**Kick-off: folding frame for a window-cleaning quadcopter**

Façade-cleaning contractors want to wash windows and walls without scaffolding or rope crews. They need an aircraft that one person can lift out of a van, set up without tools and send to the wall with a cleaning lance. We will build its frame, complete with batteries and electronics and wired out to the arm tips. Plan for 300 a year.

The four drive pods are bought and clamp on last. Each weighs 0.8 kg and needs 50 mm of free round tube, 30 mm in diameter, an XT60 socket and a sealed three-way signal plug. It swings a 610 mm propeller, pulls up to 116 N (taken at the clamp), and draws 20 A at 44.4 V in a loaded hover and 60 A at peak. Counting from the tube's tip, keep 100 mm between neighbouring discs and 150 mm between disc and body.

- Payload: 10 kg, on four M5 threads at 205 × 80 mm under the belly, with 200 mm free below.
- Mass without pods or payload: 12.4 kg.
- Loaded hover: 20 minutes, with a tenth of the charge left. A failed battery must still leave it able to land.
- Size without pods: 1,250 × 900 × 500 mm ready to fly, for the depot bench. The largest packed piece must fit a van shelf of 750 × 450 × 250 mm.
- Folded arms must stay put while it is carried, even with pods on.
- Landing: 250 N on one corner, or 500 N up with 250 N outward on one side when it drifts.
- Surroundings: −15 to 50 °C, rain, and spray thrown back off the wall.
- A switch on the outside must cut the drives whatever the controller does.

We have machining, sheet metal, welding, plastics forming and moulding, coating and electronics assembly in house or nearby, and regular suppliers of castings, forgings, extrusions, rubber, tube stock and standard parts.

**Design reasoning**

**Where the arms stand**

The propellers set the plan. Neighbouring tips must be 710 mm apart for the 100 mm between discs, and each tip must stay 455 mm from the body for the 150 mm there. The body's size comes from the batteries, so I start with them.

Loaded hover takes 4 × 20 = 80 A. Twenty minutes with a tenth left needs about 30 Ah. One big pack would do, but if it fails the aircraft falls. I take two 12-cell packs of 16.5 Ah in parallel, 3.7 kg each, each with its own protection and plug. Side by side in their rails they are 196 mm wide and 220 mm long. With the arm roots at the corners, the body becomes 288 × 316 mm with cut corners.

A square stance is the obvious one. To keep 455 mm from the body its tips would be about 905 mm apart, and the frame would be 926 mm long over the tubes. The bench allows 900. The bench is generous in width, so I lay the arms 28° off the crosswise axis. The tips then stand 1,105 mm apart across and 745 mm along.

**Two plates instead of one**

A pod at full pull bends the arm with 116 N × 0.528 m = 61 N·m at the inner end of its root. A single 4 mm plate would see 61,000 / (31 × 4² / 6) = 740 MPa across the root's 31 mm width. The same metal as two 2 mm decks, 40 mm apart, takes that moment as a push and a pull of 61 / 0.042 = 1.5 kN, or 33 MPa beside the screw holes. The gap also houses the power board and the leads.

The decks are laser-cut 6061. Carbon sheet would save some 0.3 kg on them, but nobody on our list cuts it. Dowels set the arm roots and leg blocks, and their holes are drilled in a jig. Thin walls on square posts close the bay.

**A joint that folds by hand and still carries the thrust**

Arms that fold down would hang about 440 mm below their roots, and the shelf is 250 high. So they fold sideways along the body. On plain upright pivots, the front and rear arms of one side would meet at the same height. I roll each pivot 8° about its arm: the front arms rise as they fold, the rear ones sink, and they pass. An acetal clip on each side, 29 mm behind the middle, catches both tubes after 120°. For carrying, a buckled webbing strap, 25 mm wide and 1.3 m long, goes round the body and all four tubes just behind the clips. It isn't in the model yet; it is to come in the box and stay in the van during flight.

The pivot can't carry the flight load. Its two plastic bushes sit 9 mm apart, so 116 N at 452 mm would put 5.8 kN on each, or 160 MPa on 6 × 6 mm of filled nylon. In flight the pivot therefore only guides. An M36 × 2 union sleeve pulls the arm's socket against the end of the fork, and its bore, 0.1 mm over the socket for 27 mm, splints the joint. Five and a half turns free it, and it then slides out along the tube. An O-ring in its lip keeps spray out and gives drag against working loose.

Fork and socket are milled in 7075. The fork's thinnest ring, behind the thread, is 33 mm over a 27 mm bore, with a slot for the socket's tongue, and sees 27 MPa. The sleeve is turned from 6061 bar, with wings and flutes for wet hands. The arm is a bought 30 × 27 mm carbon tube, bonded in. At the socket's mouth it sees 116 × 398 / 912 = 51 MPa. Aluminium would stand that too, but would add nearly 70 g an arm.

**Legs that come off**

With its legs on, the frame is 441 mm high, so they can't stay up on the shelf. Folded under the belly, their 64 mm cushions would add to the 188 mm between belly and crown and make 252, and each hinge would need a stronger lock than the arm's. I make the legs pull out.

A plug in the strut enters a socket under the body, and a hand-turned M42 × 2 collar holds it. In a drifting landing the force across the strut is 438 N, which gives 101 N·m at the joint. If the 24 mm spigot took all of it, it would see 82 MPa. A key screw and a dowel set the skid's direction. Put in backwards, the leg stops 11.5 mm short and the collar can't reach its thread.

The bracket that holds the socket is weakest in its shelf, at the screw holes: 123 N·m on 23 × 16 mm of 6061 gives 126 MPa. The bracket is milled from plate. It ties to both decks through a block and to the battery tray at its foot. Struts and skids are 35 × 32 mm carbon tube. The tees are moulded in glass-filled nylon, which is worth a small mould at 600 a year, and the foam cushions are pressed.

**Packs, power and spray**

Each pack slides from the rear into four HDPE rails. A strap draws both against a padded lip on the tray, so the hatch carries none of their weight. The hatch hangs on a piano hinge and shuts with a quarter-turn latch, so nothing comes loose at a change of packs. The payload's M5 nuts are clinched into the tray, outside the packs.

The packs feed a board with a 60 A fuse for each drive. Transistors in the packs' return are the master switch. A latching button in the canopy drives their gates directly, so releasing it cuts every load without asking the controller. Each arm's two power wires and its signal lead make a slack loop on the lower deck, then run through the fork, across the hinge and along the tube to a sliding silicone bung in the tip.

Injection moulds for the two large shells aren't worth cutting for 300 a year. I vacuum form them from ASA, with drafted walls 2 mm thick and trimmed rims. Cooling air passes through slotted end walls backed by open-cell foam. The deck bay is vented and drained, and the battery bay is drained only, so the packs have splash-proof cases.

**Putting it together**

The lower deck comes first, with its rails, forks, leg blocks, board and walls. Then come the arms, the upper deck with the electronics, the leg brackets, tray, belly and legs, and last the packs, hatch and canopy. Threadlocker cracks ASA, so what is already on the frame is cured and wiped off before the shells go on, and it is kept off the belly when the leg and hatch screws follow. The shells' own screws have dry nylon patches. The board lifts out through a window in the upper deck.

**Check against the memo**

- Ready to fly, 1,119 × 771 × 441 mm against 1,250 × 900 × 500: met.
- Largest packed piece, without pods, about 650 × 400 × 210 mm against 750 × 450 × 250: met.
- Lift by one person: to be tried from the van. With pods it is at most 13.6 + 4 × 0.8 = 16.8 kg, or 9.4 kg with the packs out.
- Between discs, 745 − 610 = 135 mm; disc to body, 481 − 305 = 176 mm: both met.
- Pod interface: met, with 462 − 61 = 401 mm of free 30 mm tube against 50, and both plugs at each tip.
- Payload threads at 205 × 80 mm, with about 250 mm free below against 200: met.
- Mass: missed. The pieces come to 13.2 kg and the leads, mostly 6 m of 12 AWG and 1 m of 8 AWG, to about 0.4 kg, which makes 13.6 against 12.4. Carbon decks save 0.3 kg and 15 Ah packs about 7.4 × 3 / 33 = 0.67 kg, which still leaves 12.6 kg. The last 0.2 kg must come out of the milled forks and leg brackets, which weigh 1.2 kg together, and so must whatever is added by the catches and by pack cases that don't shrink with their cells. Where that metal can go has to be worked out against the loads, and the result weighed. The carbon needs a new supplier, bonded nuts and a glass-fibre face, or wet aluminium corrodes against it, and hover shrinks to 0.9 × 30 Ah / 80 A, or 20 minutes.
- Hover: to be tested. The extra 1.2 kg raises the current to about 85 A, so 0.9 × 33 Ah / 85 A gives 21 minutes. With 15 Ah packs on the frame as it is, 0.9 × 30 Ah / 82 A falls just short of 20, so they wait for the lighter frame. The lighter build's 20 minutes leave nothing over for cold or worn packs, so that is the one to fly in the test. At −15 °C a cold pack gives less than its rated charge and would miss, so packs must start warm. How worn a pack must still last 20 minutes is to be asked of the buyer, since bigger ones break the mass.
- Landing on one pack: to be tested. Its plug is rated at 110 A continuous against those 85 A.
- Thrust, payload and landing loads: to be tested on a loaded frame. The leg brackets, and the M4 screws that hold them to the decks, are the places to watch.
- No tools: met for arms, legs and packs, whose sleeves, collars and latch turn by hand. Missed so far for the pods and the lance, whose clamps and bracket aren't ours to draw: the clamps need hand levers, and the lance M5 thumb screws that pin to its bracket, since nylon patches wear out in a few set-ups. Both have to be settled with the buyer.
- Arms staying packed: to be tested. The clips hold by friction and a small barb, with little in hand when the pods are on, and a folded tube passes its neighbour's sleeve by only 1.9 mm. The strap backs the clips up, and is tested with them.
- Spray and temperature: to be tested.
- Drive cut-off: provided in the circuit, to be tested at full current.

One trade-off can't stay. The sleeves have no detent, so hand tightness and O-ring drag must hold them against vibration. That goes first on the test list. A loose sleeve lets its arm fold in flight, so each sleeve, and each leg collar too, needs a spring catch that holds wherever the thread comes tight. On a sleeve it must stand no higher than the wings, which a folded tube only just clears. How it grips the flutes, lets the wings pass and gives way to the hand has to be worked out and tried.

The model below has neither the catches and the carrying strap nor the lighter packs, decks, forks and leg brackets. It isn't released until it has them, and until the pods' levers and the lance's thumb screws are settled.

design.py (build123d, millimetres) builds the pieces and their assembly, and ends with product, the parts list, where each made piece names the folder of its shop programs. Its other words: bodies: what moves as one, the first standing still; joins: how the copies of a body hold; joints: a tree, each at 0 in the pose drawn; stops: copies that meet at the end of a range; couples: gears, screws, belts and cables; followers: pushed along until they touch; cables: drawn only; order: each copy with the way it comes from, and how far; show: about six seconds of the product at work; limbs: a latch, tab or flap that bends as part of its piece; carries: the load of its use; yearly: how many are made in a year; spec: the ratings, loads, sizes and flows of such a product; drives: what moves each axis; tools: tool points with their payload. Part 1 of 3:

FILE: design.py
"""Folding X-frame of a window-cleaning quadcopter, wired out to its arm tips; the drive pods clamp on later."""
import functools
import math

from build123d import *

# The vented end (-y) is the front. Heights of the body count from the plane of the arms.
ARM_Z = 365

# Screw threads: pitch, clearance hole
PITCH = {3: 0.5, 4: 0.7, 5: 0.8}
CLEAR = {3: 3.4, 4: 4.5, 5: 5.5}
CLINCH = {3: (4.2, 6.3, 1.5), 4: (5.4, 7.9, 2), 5: (6.4, 8.7, 2)}  # self-clinching nuts: shank, body, height
POST_SCREW_IN, DECK_SCREW_IN, LEG_SCREW_IN = 6, 8, 9  # how far the screws enter their blind holes

# Shells
SHELL_X, SHELL_Y, SHELL_CUT_X, SHELL_CUT_Y = 144, 158, 103, 118
SHELL_RIM, SHELL_WALL, SHELL_DRAFT = 19, 2, 3
CROWN_X, CROWN_Y, CROWN_Z = 85, 44, 75
CROWN_FRONT, CROWN_REAR = (CROWN_X, -CROWN_Y, CROWN_Z), (CROWN_X, CROWN_Y, CROWN_Z)
TAIL, TAIL_FOOT, SIDE_REAR, SIDE_MID = (86, 156, 51), (102, 157, 28), (143, 119, 31), (143, -9, 31)
BROW, CHEEK, SIDE_FRONT, CHIN, NOSE = (83, -47, 71), (143, -11, 28), (143, -118, 28), (103, -157, 26), (46, -157, 43)
STEP_ANGLE = 55  # the hood steps down to the nose
RIB_R, RIB_H, RIB_END = 4, 1.2, 2
OVALS, OVAL_H = [(47, 33), (28, 17)], 0.6
WELL_X, WELL_Y, WELL_D, WELL_DRAFT = 91, 148, 6.5, 5  # formed in the canopy, so that the screws bear on the shell itself
SPACER_L, SPACER_FLATS, SPACER_STUD, SPACER_THREAD = {-1: 6, 1: 22}, 5.5, 6, 4  # under the front and the rear wells
BUTTON_Y, BUTTON_HOLE = 141, 12.2
GASKET_SECTION, GASKET_BACK = [(2.7, 0), (1.2, 1.5), (3.2, 4)], 5.2  # (inset, height) of foot, lip and top; the skirt slides down the lip and squeezes it by 26 %
BELLY_CHIN, BELLY_SIDE, BELLY_KEEL = (103, -157, -42), (142, -118, -75), (96, -119, -112)
BELLY_KNEE, BELLY_FLOOR_X = -65, 116
BELLY_FLOOR = BELLY_KEEL[2]
NOTCH_PLAY, NOTCH_R = 0.6, 8.5  # round the leg brackets and the hatch

DECK_GAP, DECK_T, DECK_INSET, DECK_R = 40, 2, 2.5, 2
DECK_IN, DECK_OUT = DECK_GAP / 2, DECK_GAP / 2 + DECK_T
WALL_T, WALL_H = 1.5, DECK_GAP - 0.4
END_WALL_Y, END_WALL_L, SIDE_WALL_X = 153.5, 198, 139.5
SIDE_WALL_L, WALL_RETURN, BEND_R = 217, 51, 2  # its ends turn in to the forks, and shut the corners against spray
SLOT_W, SLOT_H, SLOT_PITCH, SLOTS = 3.2, 28, 6.5, 29
REAR_SLOTS = 11
FILTER_W, FILTER_T = 166, 8  # pressed from fork to fork, behind the grille and the rear wall
DECK_DRAINS = [(x, y) for x in (-62, 62) for y in (-149, 149)]  # outside the filters
POST, POST_HOLE_Z, END_POST_X, SIDE_POST_Y = 8, 6, 39, 41
WINDOW_R = 12
LOWER_WINDOW = (0, 0, 76, 66)  # x, y, width, length; the deck stays whole for the legs and under the leads
UPPER_WINDOW = (0, 0, 132, 116)  # the power board lifts out through it
TRIM_T, TRIM_LIP = 1, 3  # rubber on that window's edge
FRAME_DOWEL_L, FRAME_DOWEL_OUT, FRAME_DOWEL_HOLE = 8, 1.8, 4.1  # they set forks and leg blocks on the decks

# Arm hinge: x runs out along the arm from the pivot, y toward the pivot
PIVOT_X, PIVOT_Y, PIVOT_OFFSET = 155, 136, 22
ARM_ANGLE, HINGE_ROLL, FOLD = 28, 8, 120  # so rolled, a folded tube clears its neighbour's wings by 1.9, however they stand
ARM_D, ARM_BORE, ARM_TIP = 30, 27, 462  # the tip takes a pod's 30 mm tube clamp
BLOCK_FROM, BLOCK_TO, BLOCK_W, BLOCK_BORE = -76, -40, 31, 20
BLOCK_SCREWS, BLOCK_DOWELS = [(x, y) for x in (-70, -46) for y in (-11, 11)], [(-58, y) for y in (-11, 11)]
BARREL_D, BARREL_BORE, BARREL_BORE_FROM, BUTT = 37, 27, -36, 19
LUG_R, LUG_H, LUG_BLEND, LUG_NOSE, LUG_SCREW_X = 7, 28, 9, 6, -23
BARREL_FLATS, BARREL_FLAT_FROM = 35, -6
LOCK_THREAD, LOCK_PITCH, RELIEF_D, RELIEF_W = 36, 2, 33, 3.15  # M36 x 2
FORK_GAP, FORK_SLOT_FROM, FORK_SLOT_FLOOR = 15.1, -19, 8
PIN_D, PIN_PLAY, PIN_HEAD, PIN_HEAD_H, PIN_KEY = 6, 0.03, 10, 4.5, 3  # ISO 7379 shoulder screw
PIN_SHANK, PIN_THREAD, PIN_THREAD_L, PIN_NECK_D, PIN_NECK_W = 30, 5, 9.5, 3.9, 2.4  # its nut seats on the shoulder, and leaves the lugs free
STOP_X, STOP_D, OVERFOLD = -10, 4, 3  # the clip ends the fold; the stop screw lies a few degrees further on
BUSH_D, BUSH_L, BUSH_FLANGE, BUSH_T = 8, 6, 12, 1
TONGUE_T, TONGUE_INNER, TONGUE_SHOULDER, KNUCKLE_R, HEEL_L, HEEL_BLEND = 13, 10.6, 8.5, 6.5, 10.5, 3.2
SOCKET_D, SOCKET_END, SOCKET_FLOOR, SOCKET_CONE, GLUE_GAP = 33.7, 53.5, 22, 1.2, 0.2  # a close fit in the sleeve
GROMMET_HOLE, GROMMET_BORE, GROMMET_D, GROMMET_LIP, GROMMET_WEB, GROMMET_RECESS = 16, 12, 21, 2, 2, 23  # in the socket's floor
SEAL_D, SEAL_BORE, SEAL_T = 28, 10, 8  # foam round the leads, in the fork's barrel
SLEEVE_FROM, SLEEVE_TO, SLEEVE_D, SLEEVE_RIBS_TO, SLEEVE_BAND_D, SLEEVE_NOSE_D = 9, 61, 41, 47, 38, 35
SLEEVE_THREAD_TO, SLEEVE_BORE, SLEEVE_LIP, UNDERCUT, UNDERCUT_W = 21, 33.8, 30.6, 0.5, 4.15
ORING_CORD, ORING_X, ORING_GROOVE_D, ORING_GROOVE_W = 1.5, 57, 32.5, 2  # O-ring 30 x 1.5
WING_R, WING_W, WING_L, WING_BLEND = 24, 4, 22, 3.2
FLUTE_R, FLUTE_DEPTH, SLEEVE_FLUTES = 4, 0.45, 30
EDGE = 0.5  # lead-in chamfers
HOLDER_X, HOLDER_L, HOLDER_SQUEEZE = ARM_TIP - 20, 10, 0.2
SIGNAL_PLUG, TIP_PLUG_Y, SIGNAL_PLUG_Y = (9.6, 7, 19), -4.5, 5.5  # JST JWPF, three ways
CORNERS = {"front right": (1, -1), "rear right": (1, 1), "rear left": (-1, 1), "front left": (-1, -1)}
WING_ANGLES = {"front right": 80, "rear right": 110, "rear left": 160, "front left": 165}  # where each thread comes tight
UNLOCK, LEG_DRAW = 5.5 * 360, 40  # until a union nut is off its thread, and a leg out of its socket

# Arm clips
CLIP_Y, CLIP_T, CLIP_SEAT, CLIP_WALL, CLIP_TIP, CLIP_ROOT, CLIP_BACK_R = 29, 8, 31.2, 6, 187, 145, 27
SEAT_BACK = ARM_D / 2 + 0.2  # the folded tube lies on it
BARB_R, BARB_ANGLE, BARB_PLAY = 1.5, 25, 0.55  # the tube lifts the barb by 1.6
JAW_FROM, JAW_SWING = 2, 4.5
ANGLE_LEG, ANGLE_T, ANGLE_L, CLIP_SCREW = 15, 3, 22, (150.5, 4)
CLIP_FOOT, CLIP_FOOT_BLEND = 34, 2  # lies on the side wall, between the shells, and keeps the clip from turning on its screw

# Legs: z runs up the strut from the skid's axis, x outward
SKID_X, LEG_LEAN, LEG_D, LEG_BORE = 275, 25, 35, 32
CUSHION_D, CUSHION_L, CUSHION_FLOOR, CUSHION_R, CUSHION_DRAFT, SKID_L = 64, 39, 7, 3, 1, 304
SKID_Z = CUSHION_D / 2
TEE_D, TEE_L, TEE_H, TEE_BORE, TEE_DRAFT, STRUT_FROM = 42, 44, 68, LEG_D + 0.1, 0.6, 21
TEE_SLIT, SLIT_FOOT = 1.6, 8
EAR_X, EAR_R, EAR_W, EAR_Z, EAR_Y = -25, 4.5, 10, 60, 14
LEG_FACE, PLUG_FLANGE_D, PLUG_FLANGE_T = 231, 39.4, 6
SPIGOT_D, SPIGOT_L, SPIGOT_BORE, SPIGOT_PLAY, PLUG_L, PLUG_BORE = 24, 27, 13, 0.08, 35, 27
KEY_Z, KEY_SEAT, KEY_SEAT_D, KEYWAY_W, KEYWAY_FLOOR = 17, 18, 8, 3.6, 9
KEYWAY_L = SPIGOT_L - KEY_Z + 1  # the wrong way round, a leg stops 11.5 short, and its collar can't reach the thread
DOWEL_X, DOWEL_D, DOWEL_L, DOWEL_OUT, DOWEL_SEAT, DOWEL_HOLE = -16, 4, 10, 3, 3.97, 4.3  # takes the skid's twist
LEG_SOCKET_D, LEG_THREAD, LEG_THREAD_L = 38, 42, 8  # M42 x 2
LEG_SOCKET_L = 48  # before its top is cut at the strut's lean
COLLAR_D, COLLAR_TOP, COLLAR_L, COLLAR_BAND_D, COLLAR_BAND_L, COLLAR_LIP, COLLAR_FLUTES = 49, 10, 28, 45, 7, 35.6, 32
COLLAR_RING_Z, COLLAR_GROOVE_D = -13, 37.5  # O-ring 35 x 1.5, whose drag keeps the collar from working loose
BRACKET_W, BRACKET_IN, BRACKET_OUT, BRACKET_TIP, BRACKET_SEAT, BRACKET_T, BRACKET_BLEND = 34, 98, 141, 182, -90, 16, 6.5
BRACKET_SLOPE_FROM, BRACKET_TIP_T = 160, 5
BRACKET_NOSE = BRACKET_W / 2 - 1
BRACKET_FOOT, BRACKET_KNEE, BRACKET_WINDOW = 111, 122, (118.5, -51, 31, 38)
LEG_BLOCK_X, LEG_BLOCK_W, LEG_BLOCK_L, LEG_BLOCK_BORE = 120, 25, 35, 14
LEG_BLOCK_HOLES, LEG_BLOCK_DOWELS = [(x, y) for x in (-8, 8) for y in (-11, 11)], [(0, y) for y in (-12, 12)]
BRACKET_TOP_SCREWS = [(LEG_BLOCK_X + x, y) for x, y in LEG_BLOCK_HOLES]
BRACKET_FOOT_SCREWS = [(104, y) for y in (-11, 11)]
LEG_SCREW_X, LEG_SCREW_Y = 154, 8

# Battery bay
PACK_W, PACK_L, PACK_H, PACK_R, PACK_PLAY = 91.5, 220, 79.5, 4, 0.5
LOOP_W, LOOP_L, LOOP_H, LOOP_T, LOOP_Z = 44, 9, 10, 1.5, 65  # the webbing that a pack is pulled out by
RAIL_W, RAIL_H, RAIL_T, RAIL_L, RAIL_RAMP = 15, 10, 3, 212, 45  # a pack slides in four of them
RAIL_SCREW_X, RAIL_SCREW_Y, SUNK_HEAD, SUNK_BY = 9, 80, 6.7, 0.5  # the heads lie under the sliding face
COUNTERSINK = SUNK_HEAD + 2 * SUNK_BY
PACK_X = (PACK_W + PACK_PLAY) / 2 + RAIL_T
RAIL_SCREWS = [(side * x, y) for side in (1, -1) for x in (RAIL_SCREW_X, 2 * PACK_X - RAIL_SCREW_X) for y in (-RAIL_SCREW_Y, RAIL_SCREW_Y)]
STRAP_W, STRAP_T, STRAP_Z, BUCKLE = 25, 1.2, -97, (36, 9, 30)  # it draws the packs against the tray's lip
LIP_PAD_T, LIP_PAD_H, PAD_SQUEEZE = 3, 10, 0.9
TRAY_T, TRAY_X, TRAY_REAR, TRAY_CUT, LIP_W, LIP_H = 2, 111, 124, 20, 170, 20
TRAY_TOP = -DECK_OUT - PACK_H - PACK_PLAY - 2 * RAIL_T
TRAY_WINDOWS = [(PACK_X, y, 44, 60) for y in (-42, 42)]
PILLAR_D, PILLAR_CHAMFER, PILLAR_X, PILLAR_Y = 8, 0.3, 102, 80
PILLARS = [(x, y) for x in (-PILLAR_X, PILLAR_X) for y in (-PILLAR_Y, PILLAR_Y)]
BELLY_SCREWS = [(x, y) for x in (-70, 70) for y in (-88, 100)]
PAYLOAD_NUTS = [(x, y) for x in (-102.5, 102.5) for y in (-40, 40)]  # M5, for the lance bracket and hose anchor; a long screw passes beside the packs
HEAD_HOLE = 10
DRAINS = [(x, -114) for x in (-60, 60)]
HATCH_T, HATCH_W, HATCH_TOP, HATCH_GAP, HATCH_OPEN = 1.5, 196, -20.5, 1, 165
PIANO_W, PIANO_L, PIANO_T, PIANO_PIN, PIANO_ROLL, PIANO_HOLE, PIANO_PITCH = 25, 180, 0.8, 1.8, 20, 7.1, 60
PIANO_Y, PIANO_KNUCKLE = TRAY_REAR + HATCH_GAP / 2, PIANO_PIN + 2 * PIANO_T
PIANO_SCREWS = {side: [(k * PIANO_PITCH, PIANO_Y + side * PIANO_HOLE) for k in (-1, 0, 1)] for side in (-1, 1)}  # in the tray, and in the hatch
LATCH_DROP, LATCH_D, LATCH_FLATS, LATCH_L, LATCH_HEAD, LATCH_PLUG, LATCH_WING = 22, 16, 13.5, 8.8, (20, 2), 11, (26, 4, 11)
CAM_GRIP, CAM_L, CAM_W, CAM_T, CAM_SLOT = 9, 26, 13, 2, (32, 3)  # the cam stands in a slot of the lower deck
BATTERY_SOCKET_X, BATTERY_SOCKET_Y = 30, 129
QS8_W, QS8_T, QS8_PITCH, QS8_EAR, QS8_NOSE, QS8_PLUG_L, QS8_SOCKET_L, QS8_WALL = 34, 16, 17, 23, 14, 24, 30, 2
SOCKET_SCREWS = [(side * BATTERY_SOCKET_X + x, BATTERY_SOCKET_Y) for side in (1, -1) for x in (-QS8_EAR, QS8_EAR)]
XT60_W, XT60_T, XT60_PITCH, XT60_L = 15.5, 8, 7.2, 16
PLUG_GRIP = 0.04  # a plug's interference in its socket

# Electronics
BOARD_W, BOARD_L, BOARD_T, BOARD_R, STANDOFF_L = 110, 110, 1.6, 4, 8
BOARD_Z = -DECK_OUT + STANDOFF_L
BOARD_SCREWS, BOARD_HOLE = [(x, y) for x in (-48, 48) for y in (-48, 48)], 3.2
XT60_BACK, XT60_FRONT, XT60_NOSE, XT60_PIN = 2.15, 7.65, 15.35, 2.7
DRIVE_SOCKETS = {name: (sx * (BOARD_W / 2 - XT60_FRONT), sy * 16) for name, (sx, sy) in CORNERS.items()}
SUPPLY_PADS, SUPPLY_HOLE = {"+": (9, 48.5), "-": (29, 48.5)}, 4.4  # for the right pack; the left one's lie opposite
CONTROLLER_PORT, RADIO_PORT, BUTTON_PORT = (-9, -49), (9, -49), (-21, 9)
P_CLIP_X, P_CLIP_Y, P_CLIP_D, P_CLIP_W, P_CLIP_T, P_CLIP_SCREW, P_CLIP_END = 112, 52, 10, 10, 1.2, 13, 18  # one for each arm's leads
P_CLIP_SCREWS = [(sx * (P_CLIP_X + P_CLIP_SCREW), sy * P_CLIP_Y) for sx, sy in CORNERS.values()]
ANTENNAS, ANTENNA_D, ANTENNA_L = [(x, 76) for x in (125, -125)], 9, 52  # they hang in the belly, with only its plastic between them and the pilot
SMA_D, SMA_PITCH, SMA_L, SMA_FLATS, SMA_NUT_H, SMA_TAIL, SMA_IN = 6.35, 0.706, 11, 8, 2, 10, 4  # 1/4-36
DAMPERS, DAMPER_H, DAMPER_HOLE = [(x, y) for x in (-30, 30) for y in (-66, 66)], 10, 7
FC_TRAY_T, FC_TRAY, FC_SIZE = 1.5, (76, 148), (45, 85, 16)
FC_Z = DECK_OUT + DAMPER_H + FC_TRAY_T
GNSS_Y, GNSS_D, GNSS_H = -112, 48, 11  # in the nose, where its compass is furthest from the supply leads
RADIO_Y, RADIO_SIZE = 108, (50, 34, 13)
SWITCH_D, SWITCH_PITCH, SWITCH_THREAD_L, SWITCH_HEAD, SWITCH_NUT_H = 12, 0.75, 12, 14, 3
BUTTON_D, BUTTON_HEAD, BUTTON_TRAVEL, BUTTON_DEPTH, BUTTON_TAB, BUTTON_PIN_X = 9, 1.5, 1.5, 18, 5, 2.5

UP, DOWN = (Align.CENTER, Align.CENTER, Align.MIN), (Align.CENTER, Align.CENTER, Align.MAX)
FLIP = Rot(180, 0, 0)


def sin(degrees):
    return math.sin(math.radians(degrees))


def cos(degrees):
    return math.cos(math.radians(degrees))


def tan(degrees):
    return math.tan(math.radians(degrees))


def both_sides(places):
    return list(dict.fromkeys((side * x, *rest) for x, *rest in places for side in (1, -1)))


# Frames of the body, the hinges and the legs
BODY = Pos(0, 0, ARM_Z)


def hinge_plane(corner, roll=HINGE_ROLL):
    """The front pivots are rolled up and the rear ones down, so that the folded arms pass each other."""
    sx, sy = CORNERS[corner]
    along, aside = Vector(sx * cos(ARM_ANGLE), sy * sin(ARM_ANGLE), 0), Vector(sx * sin(ARM_ANGLE), -sy * cos(ARM_ANGLE), 0)
    rolled = aside * cos(roll) - Vector(0, 0, sy * sin(roll))
    return Plane(Vector(sx * PIVOT_X, sy * PIVOT_Y, 0) - aside * PIVOT_OFFSET, x_dir=along, z_dir=along.cross(rolled))


def xyz(place, *point):
    return [round(v, 3) for v in (place * Pos(*point)).position]


def way(place, *direction):
    return [round(v, 5) for v in (place * Pos(*direction)).position - place.position]


def clip_seat(corner):
    """x and z at which the folded tube passes the clip."""
    folded = hinge_plane(corner).location * Pos(0, PIVOT_OFFSET) * Rot(0, 0, FOLD) * Pos(0, -PIVOT_OFFSET)
    root, along = folded.position, Vector(way(folded, 1, 0, 0))
    at = root + along * ((CLIP_Y - root.Y) / along.Y)
    return at.X, at.Z


HINGES = {corner: BODY * hinge_plane(corner).location for corner in CORNERS}
UPRIGHT = {corner: place * Pos(0, PIVOT_OFFSET) * (Pos() if way(place, 0, 0, 1)[2] > 0 else FLIP) for corner, place in HINGES.items()}
ARMS = {corner: place * (Pos() if way(place, 0, 0, 1)[2] > 0 else FLIP) for corner, place in HINGES.items()}
SEATS = {1: clip_seat("front right"), -1: clip_seat("rear right")}
SIDES = {"right": Pos(), "left": Rot(0, 0, 180)}
LEGS = {side: turn * Pos(SKID_X, 0, SKID_Z) * Rot(0, -LEG_LEAN, 0) for side, turn in SIDES.items()}
LEG_SEAT = (LEGS["right"] * Pos(0, 0, LEG_FACE)).inverse() * BODY * Pos(LEG_SCREW_X, 0, BRACKET_SEAT)  # on the leg socket
FORK_SCREWS, FORK_DOWELS = ([tuple(xyz(hinge_plane(corner, 0).location, x, y)[:2]) for corner in CORNERS for x, y in spots] for spots in (BLOCK_SCREWS, BLOCK_DOWELS))
LEG_DOWELS = [(side * LEG_BLOCK_X + x, y) for side in (1, -1) for x, y in LEG_BLOCK_DOWELS]
FRAME_DOWEL_DEPTH = FRAME_DOWEL_L - FRAME_DOWEL_OUT + 1
POST_PLACES = [Pos(x, side * (END_WALL_Y - POST / 2)) for side in (-1, 1) for x in (-END_POST_X, END_POST_X)]
POST_PLACES += [Pos(side * (SIDE_WALL_X - POST / 2), y) * Rot(0, 0, 90) for side in (1, -1) for y in (-SIDE_POST_Y, SIDE_POST_Y)]
POSTS = [tuple(place.position)[:2] for place in POST_PLACES]
WELLS = [(x, y) for y in (-WELL_Y, WELL_Y) for x in (-WELL_X, WELL_X)]
WELL_SEATS = [Pos(x, y, DECK_OUT + SPACER_L[1 if y > 0 else -1] + SHELL_WALL) for x, y in WELLS]
TAIL_SLOPE = math.degrees(math.atan2(CROWN_Z - TAIL[2], TAIL[1] - CROWN_Y))
BUTTON_SEAT = Pos(0, BUTTON_Y, CROWN_Z - (BUTTON_Y - CROWN_Y) * tan(TAIL_SLOPE)) * Rot(-TAIL_SLOPE, 0, 0)  # on the canopy's skin, where water runs off it
DOOR = Pos(0, SHELL_Y - DECK_INSET, -DECK_OUT) * Rot(-SHELL_DRAFT, 0, 0)  # the hatch's inner face, where it shuts on the lower deck's edge
LATCH = DOOR * Plane((0, HATCH_T, -LATCH_DROP), x_dir=(0, 0, 1), z_dir=(0, 1, 0)).location


def tap_depths(d, engaged):
    """Depth of the full thread and of the drilled hole for a screw that enters so far."""
    thread = engaged + 2 * PITCH[d]
    return thread, thread + 3 * PITCH[d]


def drill_point(d, depth, angle=140):
    return [(d / 2, -depth), (0, -depth - d / 2 / tan(angle / 2))]


def drilled(d, depth):
    """A blind hole, down from z = 0."""
    return turned([(0, 0), (d / 2, 0), *drill_point(d, depth, 118)])


def tapped(d, engaged):
    """A blind tapped hole, down from z = 0."""
    (thread, depth), core = tap_depths(d, engaged), d - PITCH[d]
    return turned([(0, 0), (d / 2, 0), (d / 2, -thread), (core / 2, -thread), *drill_point(core, depth)])


def turned(profile, axis=Axis.Z):
    """A round body from (radius, place along the axis)."""
    with BuildPart() as body:
        with BuildSketch(Plane.XZ):
            Polygon(*(profile if axis == Axis.Z else [(x, r) for r, x in profile]), align=None)
        revolve(axis=axis)
    return body.part


def windows(places):
    with BuildSketch() as cut_outs:
        for x, y, w, length in both_sides(places):
            with Locations((x, y)):
                RectangleRounded(w, length, WINDOW_R)
    return cut_outs.sketch


def holes(*groups):
    with BuildSketch() as circles:
        for d, places in groups:
            with Locations(*places):
                Circle(d / 2)
    return circles.sketch


def flat_piece(outline, thickness):
    with BuildPart() as piece:
        extrude(outline, amount=thickness, dir=(0, 0, 1))
    return piece.part


# ---------------------------------------------------------------- shells
def octagon(inset=0.0):
    half = [(SHELL_CUT_X, -SHELL_Y), (SHELL_X, -SHELL_CUT_Y), (SHELL_X, SHELL_CUT_Y), (SHELL_CUT_X, SHELL_Y)]
    with BuildSketch() as outline:
        Polygon(*half, *[(-x, -y) for x, y in half], align=None)
        offset(amount=-inset, kind=Kind.INTERSECTION)
    return outline.sketch


def across(point):
    x, y, z = point
    return -x, y, z


def facet(a, b, c):
    """The plane through three corners of a shell, facing away from the arms' plane."""
    normal = (Vector(b) - Vector(a)).cross(Vector(c) - Vector(a))
    return Plane(a, z_dir=normal if normal.Z * a[2] > 0 else -normal)


def faceted(facets, side):
    """The room in a shell above (1) or below (-1) the decks: drafted walls, cut by each facet and by its twin on the left."""
    with BuildPart() as room:
        with BuildSketch(Plane.XY.offset(side * SHELL_RIM)):
            add(octagon(SHELL_WALL))
        extrude(amount=side * -BELLY_FLOOR, taper=SHELL_DRAFT)
        for plane in facets:
            split(bisect_by=plane.offset(-SHELL_WALL), keep=Keep.BOTTOM)
            if abs(plane.z_dir.X) > 1e-6:
                split(bisect_by=Plane(across(plane.origin), z_dir=across(plane.z_dir)).offset(-SHELL_WALL), keep=Keep.BOTTOM)
    return room.part


def rib(a, b, r):
    """A round-ended bead along the crease from a to b."""
    a, b = Vector(a), Vector(b)
    length = (b - a).length - 2 * (RIB_END + RIB_R - r)
    with BuildPart() as bead:
        with BuildSketch(Plane(((a + b) / 2) - Vector(0, 0, RIB_R - RIB_H), x_dir=b - a, z_dir=(b - a).cross(Vector(0, 0, 1)))) as section:
            SlotOverall(length, 2 * r)
            split(bisect_by=Plane.XZ)
        revolve(axis=Axis(a - Vector(0, 0, RIB_R - RIB_H), b - a))
    return bead.part


@functools.cache
def canopy_body(skin):
    """The room under the canopy (skin 0), or the canopy's whole outer body (skin SHELL_WALL)."""
    step = (CROWN_X, -CROWN_Y - cos(STEP_ANGLE), CROWN_Z - sin(STEP_ANGLE))
    hood = [Plane.XY.offset(CROWN_Z), facet(CROWN_REAR, TAIL, across(TAIL)), facet(CROWN_FRONT, CROWN_REAR, SIDE_MID),
            facet(CROWN_REAR, TAIL, SIDE_REAR), facet(TAIL, SIDE_REAR, TAIL_FOOT),
            facet(CROWN_FRONT, across(CROWN_FRONT), step), facet(CROWN_FRONT, SIDE_MID, step)]
    nose = [Plane.XY.offset(BROW[2] + 1), Plane((0, CLIP_Y, 0), z_dir=(0, 1, 0)), facet(BROW, NOSE, across(NOSE)),
            facet(BROW, SIDE_FRONT, CHIN), facet(BROW, CHEEK, SIDE_FRONT)]
    with BuildPart() as body:
        add(faceted(hood, 1))
        add(faceted(nose, 1))
        for seat in WELL_SEATS:
            with Locations(seat * Pos(0, 0, -SHELL_WALL)):
                Cone(WELL_D / 2 + SHELL_WALL, WELL_D / 2 + SHELL_WALL + SHELL_RIM * tan(WELL_DRAFT), SHELL_RIM, align=UP, mode=Mode.SUBTRACT)
        if skin:
            offset(amount=skin, kind=Kind.ARC)
            split(bisect_by=Plane.XY.offset(SHELL_RIM))
        for end in (NOSE, SIDE_FRONT):
            add(rib(BROW, end, RIB_R - SHELL_WALL + skin))
            add(rib(across(BROW), across(end), RIB_R - SHELL_WALL + skin))
        for k, (a, b) in enumerate(OVALS):
            with BuildSketch(Plane.XY.offset(CROWN_Z - SHELL_WALL + skin + k * OVAL_H)):
                Ellipse(a + skin - SHELL_WALL, b + skin - SHELL_WALL)
            extrude(amount=OVAL_H)
    return body.part


def make_canopy():
    with BuildPart() as canopy:
        add(canopy_body(SHELL_WALL))
        add(canopy_body(0), mode=Mode.SUBTRACT)
        extrude(holes((CLEAR[3], WELLS)), amount=CROWN_Z, mode=Mode.SUBTRACT)
        with Locations(BUTTON_SEAT):
            Cylinder(BUTTON_HOLE / 2, 4 * SHELL_WALL, mode=Mode.SUBTRACT)
    return canopy.part


def make_canopy_gasket():
    """Self-adhesive sponge strip, with its whole foot on the deck and along its edge"""
    with BuildPart() as gasket:
        for inset, height in GASKET_SECTION:
            with BuildSketch(Plane.XY.offset(height)):
                add(octagon(inset))
        loft(ruled=True)
        extrude(octagon(GASKET_BACK), amount=GASKET_SECTION[-1][1], both=True, mode=Mode.SUBTRACT)
    return gasket.part


@functools.cache
def belly_body(skin):
    knee = (BELLY_SIDE[0], 0, BELLY_KNEE)
    facets = [Plane((0, 0, BELLY_FLOOR), z_dir=(0, 0, -1)), facet(BELLY_CHIN, across(BELLY_CHIN), BELLY_KEEL),
              facet(BELLY_CHIN, BELLY_SIDE, BELLY_KEEL), facet(knee, (knee[0], 1, knee[2]), (BELLY_FLOOR_X, 0, BELLY_FLOOR))]
    with BuildPart() as body:
        add(faceted(facets, -1))
        if skin:
            offset(amount=skin, kind=Kind.ARC)
            split(bisect_by=Plane.XY.offset(-SHELL_RIM), keep=Keep.BOTTOM)
    return body.part


DOORWAY_Y, DOORWAY_W = PIANO_Y - PIANO_W / 2 - 1, HATCH_W + 2 * NOTCH_PLAY
BELLY_HOLES = [(CLEAR[4], BELLY_SCREWS + RAIL_SCREWS + DRAINS), (HEAD_HOLE, PILLARS + both_sides(BRACKET_FOOT_SCREWS) + PAYLOAD_NUTS)]


def make_belly_shell():
    with BuildPart() as belly:
        add(belly_body(SHELL_WALL))
        add(belly_body(0), mode=Mode.SUBTRACT)
        with BuildSketch(Plane.XY.offset(BRACKET_SEAT - NOTCH_PLAY)):
            Rectangle(2 * BRACKET_TIP, BRACKET_W + 2 * NOTCH_PLAY)
        extrude(amount=-BRACKET_SEAT, mode=Mode.SUBTRACT)
        with BuildSketch():
            with Locations((0, DOORWAY_Y)):
                RectangleRounded(DOORWAY_W, SHELL_Y, NOTCH_R, align=(Align.CENTER, Align.MIN))
            add(holes(*BELLY_HOLES))
        extrude(amount=2 * BELLY_FLOOR, mode=Mode.SUBTRACT)
    return belly.part


# ---------------------------------------------------------------- decks and walls
def deck_outline(window, *bores):
    with BuildSketch() as deck:
        add(octagon(DECK_INSET))
        fillet(deck.vertices(), DECK_R)
        add(windows([window]), mode=Mode.SUBTRACT)
        add(holes((CLEAR[4], FORK_SCREWS + both_sides(BRACKET_TOP_SCREWS)), (CLEAR[3], POSTS), (FRAME_DOWEL_HOLE, FORK_DOWELS), *bores), mode=Mode.SUBTRACT)
    return deck.sketch


def upper_deck_outline():
    return deck_outline(UPPER_WINDOW, (CLINCH[3][0], WELLS), (DAMPER_HOLE, DAMPERS))


def lower_deck_outline():
    behind_cam = max((LATCH * Pos(LATCH_DROP + x, 0, -CAM_GRIP)).position.Y for x in (0, CAM_L - LATCH_DROP))
    with BuildSketch() as deck:
        add(deck_outline(LOWER_WINDOW, (CLEAR[4], PILLARS + DECK_DRAINS), (CLINCH[3][0], BOARD_SCREWS), (CLINCH[4][0], P_CLIP_SCREWS), (CLEAR[3], SOCKET_SCREWS),
                         (FRAME_DOWEL_HOLE, LEG_DOWELS), (3, RAIL_SCREWS), (SMA_D + 0.15, ANTENNAS)))
        with Locations(*both_sides([(BATTERY_SOCKET_X, BATTERY_SOCKET_Y)])):
            Rectangle(QS8_W + 0.4, QS8_T + 0.4, mode=Mode.SUBTRACT)
        with Locations((0, behind_cam - CAM_SLOT[1] / 2)):
            SlotOverall(*CAM_SLOT, mode=Mode.SUBTRACT)
    return deck.sketch


def make_upper_deck():
    return flat_piece(upper_deck_outline(), DECK_T)


def make_lower_deck():
    return flat_piece(lower_deck_outline(), DECK_T)


def make_edge_trim():
    """About the upper deck's middle plane"""
    _, _, w, length = UPPER_WINDOW
    with BuildPart() as trim:
        for grow, height, mode in ((TRIM_LIP, DECK_T + 2 * TRIM_T, Mode.ADD), (-TRIM_T, DECK_GAP, Mode.SUBTRACT)):
            with BuildSketch():
                RectangleRounded(w + 2 * grow, length + 2 * grow, WINDOW_R + grow)
            extrude(amount=height / 2, both=True, mode=mode)
        with BuildSketch():
            Rectangle(2 * w, 2 * length)
            RectangleRounded(w, length, WINDOW_R, mode=Mode.SUBTRACT)
        extrude(amount=DECK_T / 2, both=True, mode=Mode.SUBTRACT)
    return trim.part


def wall_outline(length, post, slots=0):
    with BuildSketch() as wall:
        RectangleRounded(length, WALL_H, 1)
        with GridLocations(2 * post, 2 * POST_HOLE_Z, 2, 2):
            Circle(CLEAR[3] / 2, mode=Mode.SUBTRACT)
        for x in [(k - (slots - 1) / 2) * SLOT_PITCH for k in range(slots)]:
            if abs(abs(x) - post) > SLOT_W:
                with Locations((x, 0)):
                    SlotOverall(SLOT_H, SLOT_W, rotation=90, mode=Mode.SUBTRACT)
    return wall.sketch


def make_grille():
    return flat_piece(wall_outline(END_WALL_L, END_POST_X, SLOTS), WALL_T)


def make_spray_filter():
    """Open-cell foam: it passes the cooling air, and stops the spray that comes back off the wall"""
    return flat_piece(pad_outline(FILTER_W, DECK_GAP), FILTER_T)


def make_rear_wall():
    """Its few slots let the cooling air out"""
    return flat_piece(wall_outline(END_WALL_L, END_POST_X, REAR_SLOTS), WALL_T)


def make_side_wall():
    """Its inner face lies on z = 0, and its ends turn toward -z."""
    with BuildPart() as wall:
        with BuildSketch(Plane.XZ):
            with Locations((0, WALL_T - WALL_RETURN)):
                RectangleRounded(SIDE_WALL_L, 2 * WALL_RETURN, BEND_R + WALL_T)
                RectangleRounded(SIDE_WALL_L - 2 * WALL_T, 2 * (WALL_RETURN - WALL_T), BEND_R, mode=Mode.SUBTRACT)
                Rectangle(SIDE_WALL_L, WALL_RETURN, align=(Align.CENTER, Align.MAX), mode=Mode.SUBTRACT)
        extrude(amount=WALL_H / 2, both=True)
        with GridLocations(2 * SIDE_POST_Y, 2 * POST_HOLE_Z, 2, 2):
            Cylinder(CLEAR[3] / 2, WALL_T, align=UP, mode=Mode.SUBTRACT)
    return wall.part


def make_wall_post():
    with BuildPart() as post:
        Box(POST, POST, DECK_GAP)
        with Locations(Pos(0, 0, DECK_IN), FLIP * Pos(0, 0, DECK_IN)):
            add(tapped(3, POST_SCREW_IN), mode=Mode.SUBTRACT)
        with BuildSketch(Plane.XZ):
            add(holes((3, [(0, -POST_HOLE_Z), (0, POST_HOLE_Z)])))
        extrude(amount=POST, both=True, mode=Mode.SUBTRACT)
    return post.part


# ---------------------------------------------------------------- arm hinges
def barrel_outline():
    """The barrel with its lug, seen along the arm."""
    with BuildSketch() as barrel:
        Circle(BARREL_D / 2)
        Rectangle(PIVOT_OFFSET + LUG_R, LUG_H, align=(Align.MIN, Align.CENTER))
        fillet([v for v in barrel.vertices() if abs(abs(v.Y) - LUG_H / 2) < 0.01 and v.X < PIVOT_OFFSET], LUG_BLEND)
    return barrel.sketch


def block_outline(hand):
    with BuildSketch() as block:
        RectangleRounded(BLOCK_W, DECK_GAP, 1, rotation=-hand * HINGE_ROLL)
    return block.sketch


FORK_NOSE = [(RELIEF_D / 2, LUG_R), (RELIEF_D / 2, LUG_R + RELIEF_W), (LOCK_THREAD / 2 - 1.2, LUG_R + RELIEF_W), (LOCK_THREAD / 2, LUG_R + RELIEF_W + 1.2),
             (LOCK_THREAD / 2, BUTT - 1.2), (LOCK_THREAD / 2 - 1.2, BUTT)]
FORK_INSIDE = [(BARREL_BORE / 2 + EDGE, BUTT), (BARREL_BORE / 2, BUTT - EDGE), (BARREL_BORE / 2, BARREL_BORE_FROM), (BLOCK_BORE / 2, BARREL_BORE_FROM),
               (BLOCK_BORE / 2, BLOCK_FROM + EDGE), (BLOCK_BORE / 2 + EDGE, BLOCK_FROM)]
LUG_SCREW_SEATS = [Pos(LUG_SCREW_X, PIVOT_OFFSET) * turn * Pos(0, 0, LUG_H / 2) for turn in (Pos(), FLIP)]  # a fork serves either way up


def hinge_fork(hand):
    with BuildPart() as fork:
        with BuildSketch(Plane.YZ.offset(BLOCK_TO)):
            add(barrel_outline())
        extrude(amount=LUG_R - BLOCK_TO)
        fillet(fork.edges().filter_by(Axis.Z).group_by(Axis.Y)[-1].sort_by(Axis.X)[-1], LUG_NOSE)
        with BuildSketch(Plane.YZ.offset(BLOCK_FROM)):
            add(block_outline(hand))
        extrude(amount=BLOCK_TO - BLOCK_FROM)
        add(turned([(0, LUG_R), *FORK_NOSE, (0, BUTT)], Axis.X))
        add(turned([(0, BUTT), *FORK_INSIDE, (0, BLOCK_FROM)], Axis.X), mode=Mode.SUBTRACT)
        with BuildSketch(Plane.XZ.offset(-FORK_SLOT_FLOOR)):
            with Locations((BUTT, 0)):
                SlotOverall(2 * (BUTT - FORK_SLOT_FROM), FORK_GAP)
        extrude(amount=-BARREL_D, mode=Mode.SUBTRACT)
        extrude(holes((PIN_D, [(0, PIVOT_OFFSET)]), (STOP_D, [(STOP_X, PIVOT_OFFSET)])), amount=LUG_H, both=True, mode=Mode.SUBTRACT)
        with Locations(*LUG_SCREW_SEATS):
            add(tapped(3, POST_SCREW_IN), mode=Mode.SUBTRACT)
        for turn in (0, 180):
            with Locations(Rot(turn, 0, 0) * Pos(BARREL_FLAT_FROM, 0, BARREL_FLATS / 2)):
                Box(LUG_R - BARREL_FLAT_FROM, BARREL_D, BARREL_D, align=(Align.MIN, Align.CENTER, Align.MIN), mode=Mode.SUBTRACT)
            with Locations(*[Rot(turn - hand * HINGE_ROLL, 0, 0) * Pos(x, y, DECK_IN) for x, y in BLOCK_DOWELS]):
                add(drilled(DOWEL_SEAT, FRAME_DOWEL_DEPTH), mode=Mode.SUBTRACT)
            with Locations(*[Rot(turn - hand * HINGE_ROLL, 0, 0) * Pos(x, y, DECK_IN) for x, y in BLOCK_SCREWS]):
                add(tapped(4, DECK_SCREW_IN), mode=Mode.SUBTRACT)
    return fork.part


def make_right_hinge_fork():
    return hinge_fork(1)


def make_left_hinge_fork():
    return hinge_fork(-1)


def make_fork_seal():
    """Stuck on the barrel's floor. It wipes the leads, and stops the spray that gets in by the fork's slot"""
    return tube(SEAL_D, SEAL_BORE, 0, SEAL_T)


def tongue_outline():
    """Knuckle, crank and heel. Where no clip is fitted, the heel's flank ends the fold on the stop screw."""
    pivot = Vector(0, PIVOT_OFFSET)
    flank = Vector(cos(180 - FOLD - OVERFOLD), sin(180 - FOLD - OVERFOLD))
    root = pivot + Vector(flank.Y, -flank.X) * (STOP_D / 2)
    tip = root + flank * HEEL_L
    with BuildSketch() as tongue:
        with Locations(pivot):
            Circle(KNUCKLE_R)
        with BuildLine():
            Polyline(root, tip, (TONGUE_SHOULDER, tip.Y), (TONGUE_SHOULDER, TONGUE_INNER), (KNUCKLE_R, TONGUE_INNER),
                     pivot - Vector(KNUCKLE_R * cos(55), KNUCKLE_R * sin(55)), close=True)
        make_face()
        fillet(tongue.vertices().sort_by_distance(root + flank * KNUCKLE_R)[0], HEEL_BLEND)
    return tongue.sketch


SOCKET_BORE, SOCKET_MOUTH = ARM_D + GLUE_GAP, 0.3


def make_arm_socket():
    with BuildPart() as socket:
        add(turned([(0, TONGUE_SHOULDER), (SOCKET_D / 2, TONGUE_SHOULDER), (SOCKET_D / 2, SOCKET_END - SOCKET_CONE), (SOCKET_D / 2 - SOCKET_CONE, SOCKET_END),
                    (SOCKET_BORE / 2 + SOCKET_MOUTH, SOCKET_END), (SOCKET_BORE / 2, SOCKET_END - SOCKET_MOUTH), (SOCKET_BORE / 2, SOCKET_FLOOR),
                    (GROMMET_RECESS / 2, SOCKET_FLOOR), (GROMMET_RECESS / 2, BUTT + GROMMET_WEB), (0, BUTT + GROMMET_WEB)], Axis.X))
        with BuildSketch(Plane.YZ):
            Circle(SOCKET_D)
            with Locations((TONGUE_INNER, 0)):
                Rectangle(SOCKET_D, TONGUE_T, align=(Align.MIN, Align.CENTER), mode=Mode.SUBTRACT)
        extrude(amount=BUTT, mode=Mode.SUBTRACT)
        with BuildSketch(Plane.YZ):
            Circle(GROMMET_HOLE / 2)
        extrude(amount=SOCKET_END, mode=Mode.SUBTRACT)
        extrude(tongue_outline(), amount=TONGUE_T / 2, both=True)
        extrude(holes((BUSH_D, [(0, PIVOT_OFFSET)])), amount=TONGUE_T, both=True, mode=Mode.SUBTRACT)
    return socket.part


def make_arm_grommet():
    """From the socket's butt face, at z = 0, through its floor"""
    with BuildPart() as grommet:
        add(tube(GROMMET_D, GROMMET_BORE, -GROMMET_LIP, GROMMET_WEB + GROMMET_LIP))
        fillet(grommet.edges().filter_by(GeomType.CIRCLE), 0.4 * GROMMET_LIP)
        add(tube(2 * GROMMET_D, GROMMET_HOLE, 0, GROMMET_WEB), mode=Mode.SUBTRACT)
    return grommet.part


def make_pivot_pin():
    shank, neck, screw, end = (PIN_D - PIN_PLAY) / 2, PIN_NECK_D / 2, PIN_THREAD / 2, -PIN_SHANK - PIN_THREAD_L
    with BuildPart() as pin:
        add(turned([(0, end), (screw - EDGE, end), (screw, end + EDGE), (screw, -PIN_SHANK - PIN_NECK_W), (neck, -PIN_SHANK - PIN_NECK_W), (neck, -PIN_SHANK), (shank, -PIN_SHANK),
                    (shank, 0), (PIN_HEAD / 2, 0), (PIN_HEAD / 2, PIN_HEAD_H - EDGE), (PIN_HEAD / 2 - EDGE, PIN_HEAD_H), (0, PIN_HEAD_H)]))
        with BuildSketch(Plane.XY.offset(PIN_HEAD_H)):
            RegularPolygon(PIN_KEY / 2, 6, major_radius=False)
        extrude(amount=-0.8 * PIN_KEY, mode=Mode.SUBTRACT)
    return pin.part


def flute_centres(d, count, wings=False):
    angles = [k * 360 / count for k in range(count)]
    reach = d / 2 - FLUTE_DEPTH + FLUTE_R
    return [(reach * cos(a), reach * sin(a)) for a in angles if not wings or abs(sin(a)) > sin(20)]


def wing_outline():
    with BuildSketch() as wings:
        Circle(SLEEVE_D / 2)
        RectangleRounded(2 * WING_R, WING_W, 0.7)
        fillet([v for v in wings.vertices() if abs(math.hypot(v.X, v.Y) - SLEEVE_D / 2) < 0.01], WING_BLEND)
    return wings.sketch


SLEEVE_OUTSIDE = [(SLEEVE_NOSE_D / 2, SLEEVE_TO), (SLEEVE_BAND_D / 2, SLEEVE_TO - 3), (SLEEVE_BAND_D / 2, SLEEVE_RIBS_TO + 3), (SLEEVE_D / 2, SLEEVE_RIBS_TO)]
SLEEVE_SEAT = SOCKET_END - SOCKET_CONE - (SLEEVE_BORE - SOCKET_D) / 2
SLEEVE_CONE = [(SLEEVE_BORE / 2, SLEEVE_SEAT), (SLEEVE_LIP / 2, SLEEVE_SEAT + (SLEEVE_BORE - SLEEVE_LIP) / 2)]


def groove(inner, outer, start, width):
    return [(inner / 2, start), (outer / 2, start), (outer / 2, start + width), (inner / 2, start + width)]


def make_lock_sleeve():
    """Along z. A union nut: its cone draws the arm socket against the fork, and its bore, 0.1 over the socket for 27 mm, splints the joint against bending."""
    inside = [(LOCK_THREAD / 2, SLEEVE_FROM), *groove(LOCK_THREAD, LOCK_THREAD + UNDERCUT, SLEEVE_THREAD_TO, UNDERCUT_W)[:3], (SLEEVE_BORE / 2, SLEEVE_THREAD_TO + UNDERCUT_W),
              *SLEEVE_CONE, *groove(SLEEVE_LIP, ORING_GROOVE_D, ORING_X - ORING_GROOVE_W / 2, ORING_GROOVE_W), (SLEEVE_LIP / 2, SLEEVE_TO)]
    with BuildPart() as sleeve:
        add(turned([(0, SLEEVE_TO), *SLEEVE_OUTSIDE, (SLEEVE_D / 2, SLEEVE_FROM), (0, SLEEVE_FROM)]))
        with BuildSketch(Plane.XY.offset(SLEEVE_FROM)):
            add(wing_outline())
        extrude(amount=WING_L)
        extrude(holes((2 * FLUTE_R, flute_centres(SLEEVE_D, SLEEVE_FLUTES, wings=True))), amount=SLEEVE_TO, mode=Mode.SUBTRACT)
        add(turned([(0, SLEEVE_FROM), *inside, (0, SLEEVE_TO)]), mode=Mode.SUBTRACT)
    return sleeve.part


def tube(d, bore, start, end):
    return turned([(bore / 2, start), (d / 2, start), (d / 2, end), (bore / 2, end)])


def make_arm_tube():
    return tube(ARM_D, ARM_BORE, SOCKET_FLOOR, ARM_TIP)


def plug_pockets():
    with BuildSketch() as pockets:
        with Locations((0, TIP_PLUG_Y)):
            add(keyed(XT60_W - HOLDER_SQUEEZE, XT60_T - HOLDER_SQUEEZE), rotation=180)
        with Locations((0, SIGNAL_PLUG_Y)):
            RectangleRounded(SIGNAL_PLUG[0] - HOLDER_SQUEEZE, SIGNAL_PLUG[1] - HOLDER_SQUEEZE, 2)
    return pockets.sketch


def make_plug_holder():
    """A silicone bung that carries the pod's two plugs and seals the tube. It slides: it is drawn out to plug the pod in, and pushed 60 deeper to stow the pod's leads"""
    with BuildPart() as holder:
        Cylinder(ARM_BORE / 2 + HOLDER_SQUEEZE, HOLDER_L, align=UP)
        chamfer(holder.edges().filter_by(GeomType.CIRCLE).sort_by(Axis.Z)[-1], 2 * EDGE)
        extrude(plug_pockets(), amount=HOLDER_L, dir=(0, 0, 1), mode=Mode.SUBTRACT)
    return holder.part


def clip_outline():
    """Two seats, one above the other, on a solid back. The outer jaws taper from it, and the barb on each lies on the seated tube."""
    (_, high), (_, low) = SEATS.values()
    outer = CLIP_SEAT / 2 + CLIP_WALL
    with BuildSketch() as clip:
        with Locations((CLIP_ROOT, (high + low) / 2)):
            Rectangle(CLIP_TIP - CLIP_ROOT, high - low + 2 * outer, align=(Align.MIN, Align.CENTER))
        fillet(clip.vertices().group_by(Axis.X)[0], CLIP_BACK_R)
        with Locations((SIDE_WALL_X + WALL_T, 0)):
            Rectangle(ANGLE_LEG, CLIP_FOOT, align=(Align.MIN, Align.CENTER))
        fillet([clip.vertices().sort_by_distance((CLIP_ROOT, side * CLIP_FOOT / 2))[0] for side in (1, -1)], CLIP_FOOT_BLEND)
        for side, (x, z) in SEATS.items():
            with BuildSketch(mode=Mode.PRIVATE) as mouth:
                with Locations((x - SEAT_BACK, z)):
                    RectangleRounded(2 * CLIP_SEAT, CLIP_SEAT, ARM_D / 2, align=(Align.MIN, Align.CENTER))
                reach = ARM_D / 2 + BARB_R + BARB_PLAY
                with Locations((x + reach * sin(BARB_ANGLE), z + side * reach * cos(BARB_ANGLE))):
                    Circle(BARB_R, mode=Mode.SUBTRACT)
            add(mouth.sketch, mode=Mode.SUBTRACT)
        fillet(clip.vertices().group_by(Axis.X)[-1], 1)
        add(holes((CLEAR[4], [CLIP_SCREW])), mode=Mode.SUBTRACT)
    return clip.sketch


def make_arm_clip():
    return flat_piece(clip_outline(), CLIP_T)


ANGLE_X, ANGLE_Y = SIDE_WALL_X + WALL_T, CLIP_Y + CLIP_T / 2  # the bracket's heel


def make_clip_bracket():
    """Two holes for the clip's one screw, so that it serves either side."""
    with BuildPart() as bracket:
        with BuildSketch():
            Rectangle(ANGLE_LEG, ANGLE_T, align=(Align.MIN, Align.MIN))
            Rectangle(ANGLE_T, ANGLE_LEG, align=(Align.MIN, Align.MIN))
        extrude(amount=ANGLE_L / 2, both=True)
        for plane, d, spots in ((Plane.XZ, CLEAR[4], [(CLIP_SCREW[0] - ANGLE_X, z) for z in (-CLIP_SCREW[1], CLIP_SCREW[1])]),
                                (Plane.YZ, CLEAR[3], [(SIDE_POST_Y - ANGLE_Y, z) for z in (-POST_HOLE_Z, POST_HOLE_Z)])):
            with BuildSketch(plane):
                add(holes((d, spots)))
            extrude(amount=ANGLE_T, both=True, mode=Mode.SUBTRACT)
    return bracket.part

# ---------------------------------------------------------------- legs
def bracket_outline():
    top = BRACKET_SEAT + BRACKET_T
    with BuildSketch() as side:
        Polygon((BRACKET_IN, TRAY_TOP), (BRACKET_FOOT, TRAY_TOP), (BRACKET_KNEE, BRACKET_SEAT), (BRACKET_TIP, BRACKET_SEAT), (BRACKET_TIP, BRACKET_SEAT + BRACKET_TIP_T),
                (BRACKET_SLOPE_FROM, top), (BRACKET_OUT, top), (BRACKET_OUT, -DECK_OUT), (BRACKET_IN, -DECK_OUT), align=None)
        fillet([side.vertices().sort_by_distance(p)[0] for p in ((BRACKET_KNEE, BRACKET_SEAT), (BRACKET_OUT, top))], BRACKET_BLEND)
        with Locations(BRACKET_WINDOW[:2]):
            RectangleRounded(*BRACKET_WINDOW[2:], BRACKET_BLEND, mode=Mode.SUBTRACT)
    return side.sketch


def make_leg_bracket():
    with BuildPart() as bracket:
        with BuildSketch(Plane.XZ):
            add(bracket_outline())
        extrude(amount=BRACKET_W / 2, both=True)
        fillet(bracket.edges().filter_by(Axis.Z).group_by(Axis.X)[-1], BRACKET_NOSE)
        extrude(holes((CLEAR[5], [(LEG_SCREW_X, y) for y in (-LEG_SCREW_Y, LEG_SCREW_Y)])), amount=TRAY_TOP, mode=Mode.SUBTRACT)
        extrude(holes((4, BRACKET_TOP_SCREWS)), amount=BRACKET_WINDOW[1], mode=Mode.SUBTRACT)
        with Locations(*[Pos(x, y, TRAY_TOP) * FLIP for x, y in BRACKET_FOOT_SCREWS]):
            add(tapped(4, DECK_SCREW_IN), mode=Mode.SUBTRACT)
    return bracket.part


def make_leg_block():
    """Stands between the decks over a leg bracket, so that both decks take the leg's bending in their planes"""
    with BuildPart() as block:
        Box(LEG_BLOCK_W, LEG_BLOCK_L, DECK_GAP, align=DOWN)
        extrude(holes((CLEAR[4], LEG_BLOCK_HOLES), (LEG_BLOCK_BORE, [(0, 0)])), amount=-DECK_GAP, mode=Mode.SUBTRACT)
        with Locations(*[Pos(x, y, -DECK_GAP) * FLIP for x, y in LEG_BLOCK_DOWELS]):
            add(drilled(DOWEL_SEAT, FRAME_DOWEL_DEPTH), mode=Mode.SUBTRACT)
    return block.part


LEG_SOCKET_OUTSIDE = [(LEG_THREAD / 2 - 1.2, 0), (LEG_THREAD / 2, 1.2), (LEG_THREAD / 2, LEG_THREAD_L - 1),
                      (LEG_SOCKET_D / 2, LEG_THREAD_L - 1 + (LEG_THREAD - LEG_SOCKET_D) / 2), (LEG_SOCKET_D / 2, LEG_SOCKET_L)]
LEG_SOCKET_INSIDE = [(SPIGOT_D / 2 + EDGE, 0), (SPIGOT_D / 2, EDGE), (SPIGOT_D / 2, SPIGOT_L + EDGE)]


def make_leg_socket():
    with BuildPart() as socket:
        add(turned([(0, SPIGOT_L + EDGE), *LEG_SOCKET_INSIDE[::-1], *LEG_SOCKET_OUTSIDE, (0, LEG_SOCKET_L)]))
        split(bisect_by=Plane(LEG_SEAT), keep=Keep.BOTTOM)
        with Locations(*[LEG_SEAT * Pos(0, y) for y in (-LEG_SCREW_Y, LEG_SCREW_Y)]):
            add(tapped(5, LEG_SCREW_IN), mode=Mode.SUBTRACT)
        with Locations(Pos(KEY_SEAT, 0, KEY_Z) * Rot(0, 90, 0)):
            Cylinder(KEY_SEAT_D / 2, LEG_SOCKET_D, align=UP, mode=Mode.SUBTRACT)
            Cylinder(3 / 2, KEY_SEAT, align=DOWN, mode=Mode.SUBTRACT)
        with Locations(Pos(DOWEL_X, 0) * FLIP):
            add(drilled(DOWEL_SEAT, DOWEL_L - DOWEL_OUT + 1), mode=Mode.SUBTRACT)
    return socket.part


PLUG_TOP = [((SPIGOT_D - SPIGOT_PLAY) / 2 - 1, SPIGOT_L), ((SPIGOT_D - SPIGOT_PLAY) / 2, SPIGOT_L - 1), ((SPIGOT_D - SPIGOT_PLAY) / 2, 0), (PLUG_FLANGE_D / 2, 0), (PLUG_FLANGE_D / 2, -PLUG_FLANGE_T)]
PLUG_END, PLUG_FLOOR = -PLUG_FLANGE_T - PLUG_L, -PLUG_FLANGE_T - 2
PLUG_STEM = [((LEG_BORE - GLUE_GAP) / 2, -PLUG_FLANGE_T), ((LEG_BORE - GLUE_GAP) / 2, PLUG_END + EDGE), ((LEG_BORE - GLUE_GAP) / 2 - EDGE, PLUG_END)]


def make_leg_plug():
    """Bonded in the strut. Its keyway slides over the key screw, which leads the hole in its flange onto the dowel"""
    with BuildPart() as plug:
        add(turned([(SPIGOT_BORE / 2, SPIGOT_L), *PLUG_TOP, *PLUG_STEM, (PLUG_BORE / 2, PLUG_END), (PLUG_BORE / 2, PLUG_FLOOR), (SPIGOT_BORE / 2, PLUG_FLOOR)]))
        with BuildSketch(Plane.YZ.offset(KEYWAY_FLOOR)):
            with Locations((0, SPIGOT_L)):
                SlotCenterToCenter(2 * KEYWAY_L, KEYWAY_W, rotation=90)
        extrude(amount=SPIGOT_D, mode=Mode.SUBTRACT)
        with Locations((DOWEL_X, 0)):
            add(drilled(DOWEL_HOLE, DOWEL_OUT + 1), mode=Mode.SUBTRACT)
    return plug.part


COLLAR_FOOT = COLLAR_TOP - COLLAR_L
COLLAR_OUTSIDE = [(COLLAR_BAND_D / 2 - 1, COLLAR_FOOT), (COLLAR_BAND_D / 2, COLLAR_FOOT + 1), (COLLAR_BAND_D / 2, COLLAR_FOOT + COLLAR_BAND_L),
                  (COLLAR_D / 2, COLLAR_FOOT + COLLAR_BAND_L + 2), (COLLAR_D / 2, COLLAR_TOP - 1), (COLLAR_D / 2 - 1, COLLAR_TOP)]


def make_leg_collar():
    inside = [(LEG_THREAD / 2, COLLAR_TOP), *groove(LEG_THREAD, LEG_THREAD + UNDERCUT, -PLUG_FLANGE_T, UNDERCUT_W)[:0:-1], (COLLAR_LIP / 2, -PLUG_FLANGE_T),
              *groove(COLLAR_LIP, COLLAR_GROOVE_D, COLLAR_RING_Z - ORING_GROOVE_W / 2, ORING_GROOVE_W)[::-1], (COLLAR_LIP / 2, COLLAR_FOOT)]
    with BuildPart() as collar:
        add(turned([*COLLAR_OUTSIDE, *inside]))
        extrude(holes((2 * FLUTE_R, flute_centres(COLLAR_D, COLLAR_FLUTES))), amount=COLLAR_L, both=True, mode=Mode.SUBTRACT)
    return collar.part


def make_leg_strut():
    return tube(LEG_D, LEG_BORE, STRUT_FROM, LEG_FACE - PLUG_FLANGE_T)


def make_skid_tube():
    return tube(LEG_D, LEG_BORE, CUSHION_FLOOR - SKID_L / 2, SKID_L / 2 - CUSHION_FLOOR)


EARS = [Pos(EAR_X, 0, EAR_Z) * Rot(90, 0, 0), Pos(EAR_X, -EAR_Y, 0), Pos(EAR_X, EAR_Y, 0)]  # a pinch screw along each one's z
TEE_SOCKET = [(LEG_BORE / 2 - 0.4, 0), (LEG_BORE / 2, STRUT_FROM), (TEE_BORE / 2, STRUT_FROM), (TEE_BORE / 2, TEE_H)]  # the strut stands on its ledge


def wedge(thickness, x, taper):
    """A slab about z = 0 that has its thickness at x, and grows by the taper in degrees toward +x."""
    with BuildPart() as slab:
        with BuildSketch(Plane.XZ):
            Polygon(*[(x + run, side * (thickness / 2 + run * math.tan(math.radians(taper)))) for run, side in ((-15, 1), (-15, -1), (15, -1), (15, 1))], align=None)
        extrude(amount=TEE_L, both=True)
    return slab.part


def tee_slits():
    with BuildPart() as slits:
        add(Rot(90, 0, 0) * wedge(TEE_SLIT, EAR_X, -TEE_DRAFT))
        split(bisect_by=Plane.XY.offset(STRUT_FROM + SLIT_FOOT - EAR_Z))
    return [Pos(0, 0, EAR_Z) * slits.part, wedge(TEE_SLIT, EAR_X, -TEE_DRAFT)]


def make_skid_tee():
    with BuildPart() as ear:
        with BuildSketch():
            Circle(EAR_R)
            Polygon((0, EAR_R), (0, -EAR_R), (3 * EAR_R, -EAR_R - 0.2), (3 * EAR_R, EAR_R + 0.2), align=None)
            Circle(CLEAR[3] / 2, mode=Mode.SUBTRACT)
        extrude(amount=EAR_W, both=True)
        add(wedge(EAR_W, 0, TEE_DRAFT), mode=Mode.INTERSECT)
    with BuildPart() as tee:
        Cylinder(TEE_D / 2, TEE_L, rotation=(90, 0, 0))
        Cylinder(TEE_D / 2 - 0.2, TEE_H, align=UP)
        chamfer(tee.edges().filter_by(GeomType.CIRCLE).filter_by(lambda e: e.is_closed), 1)
        with Locations(*EARS):
            add(ear.part)
        Cylinder(TEE_BORE / 2, TEE_L, rotation=(90, 0, 0), mode=Mode.SUBTRACT)
        add(turned([(0, 0), *TEE_SOCKET, (0, TEE_H)]), mode=Mode.SUBTRACT)
        add(tee_slits(), mode=Mode.SUBTRACT)
    return tee.part


def make_skid_cushion():
    """Open end at z = 0."""
    with BuildPart() as cushion:
        Cone(CUSHION_D / 2, CUSHION_D / 2 - CUSHION_L * math.tan(math.radians(CUSHION_DRAFT)), CUSHION_L, align=UP)
        fillet(cushion.edges().sort_by(Axis.Z)[-1], CUSHION_R)
        Cylinder(LEG_D / 2, CUSHION_L - CUSHION_FLOOR, align=UP, mode=Mode.SUBTRACT)
    return cushion.part
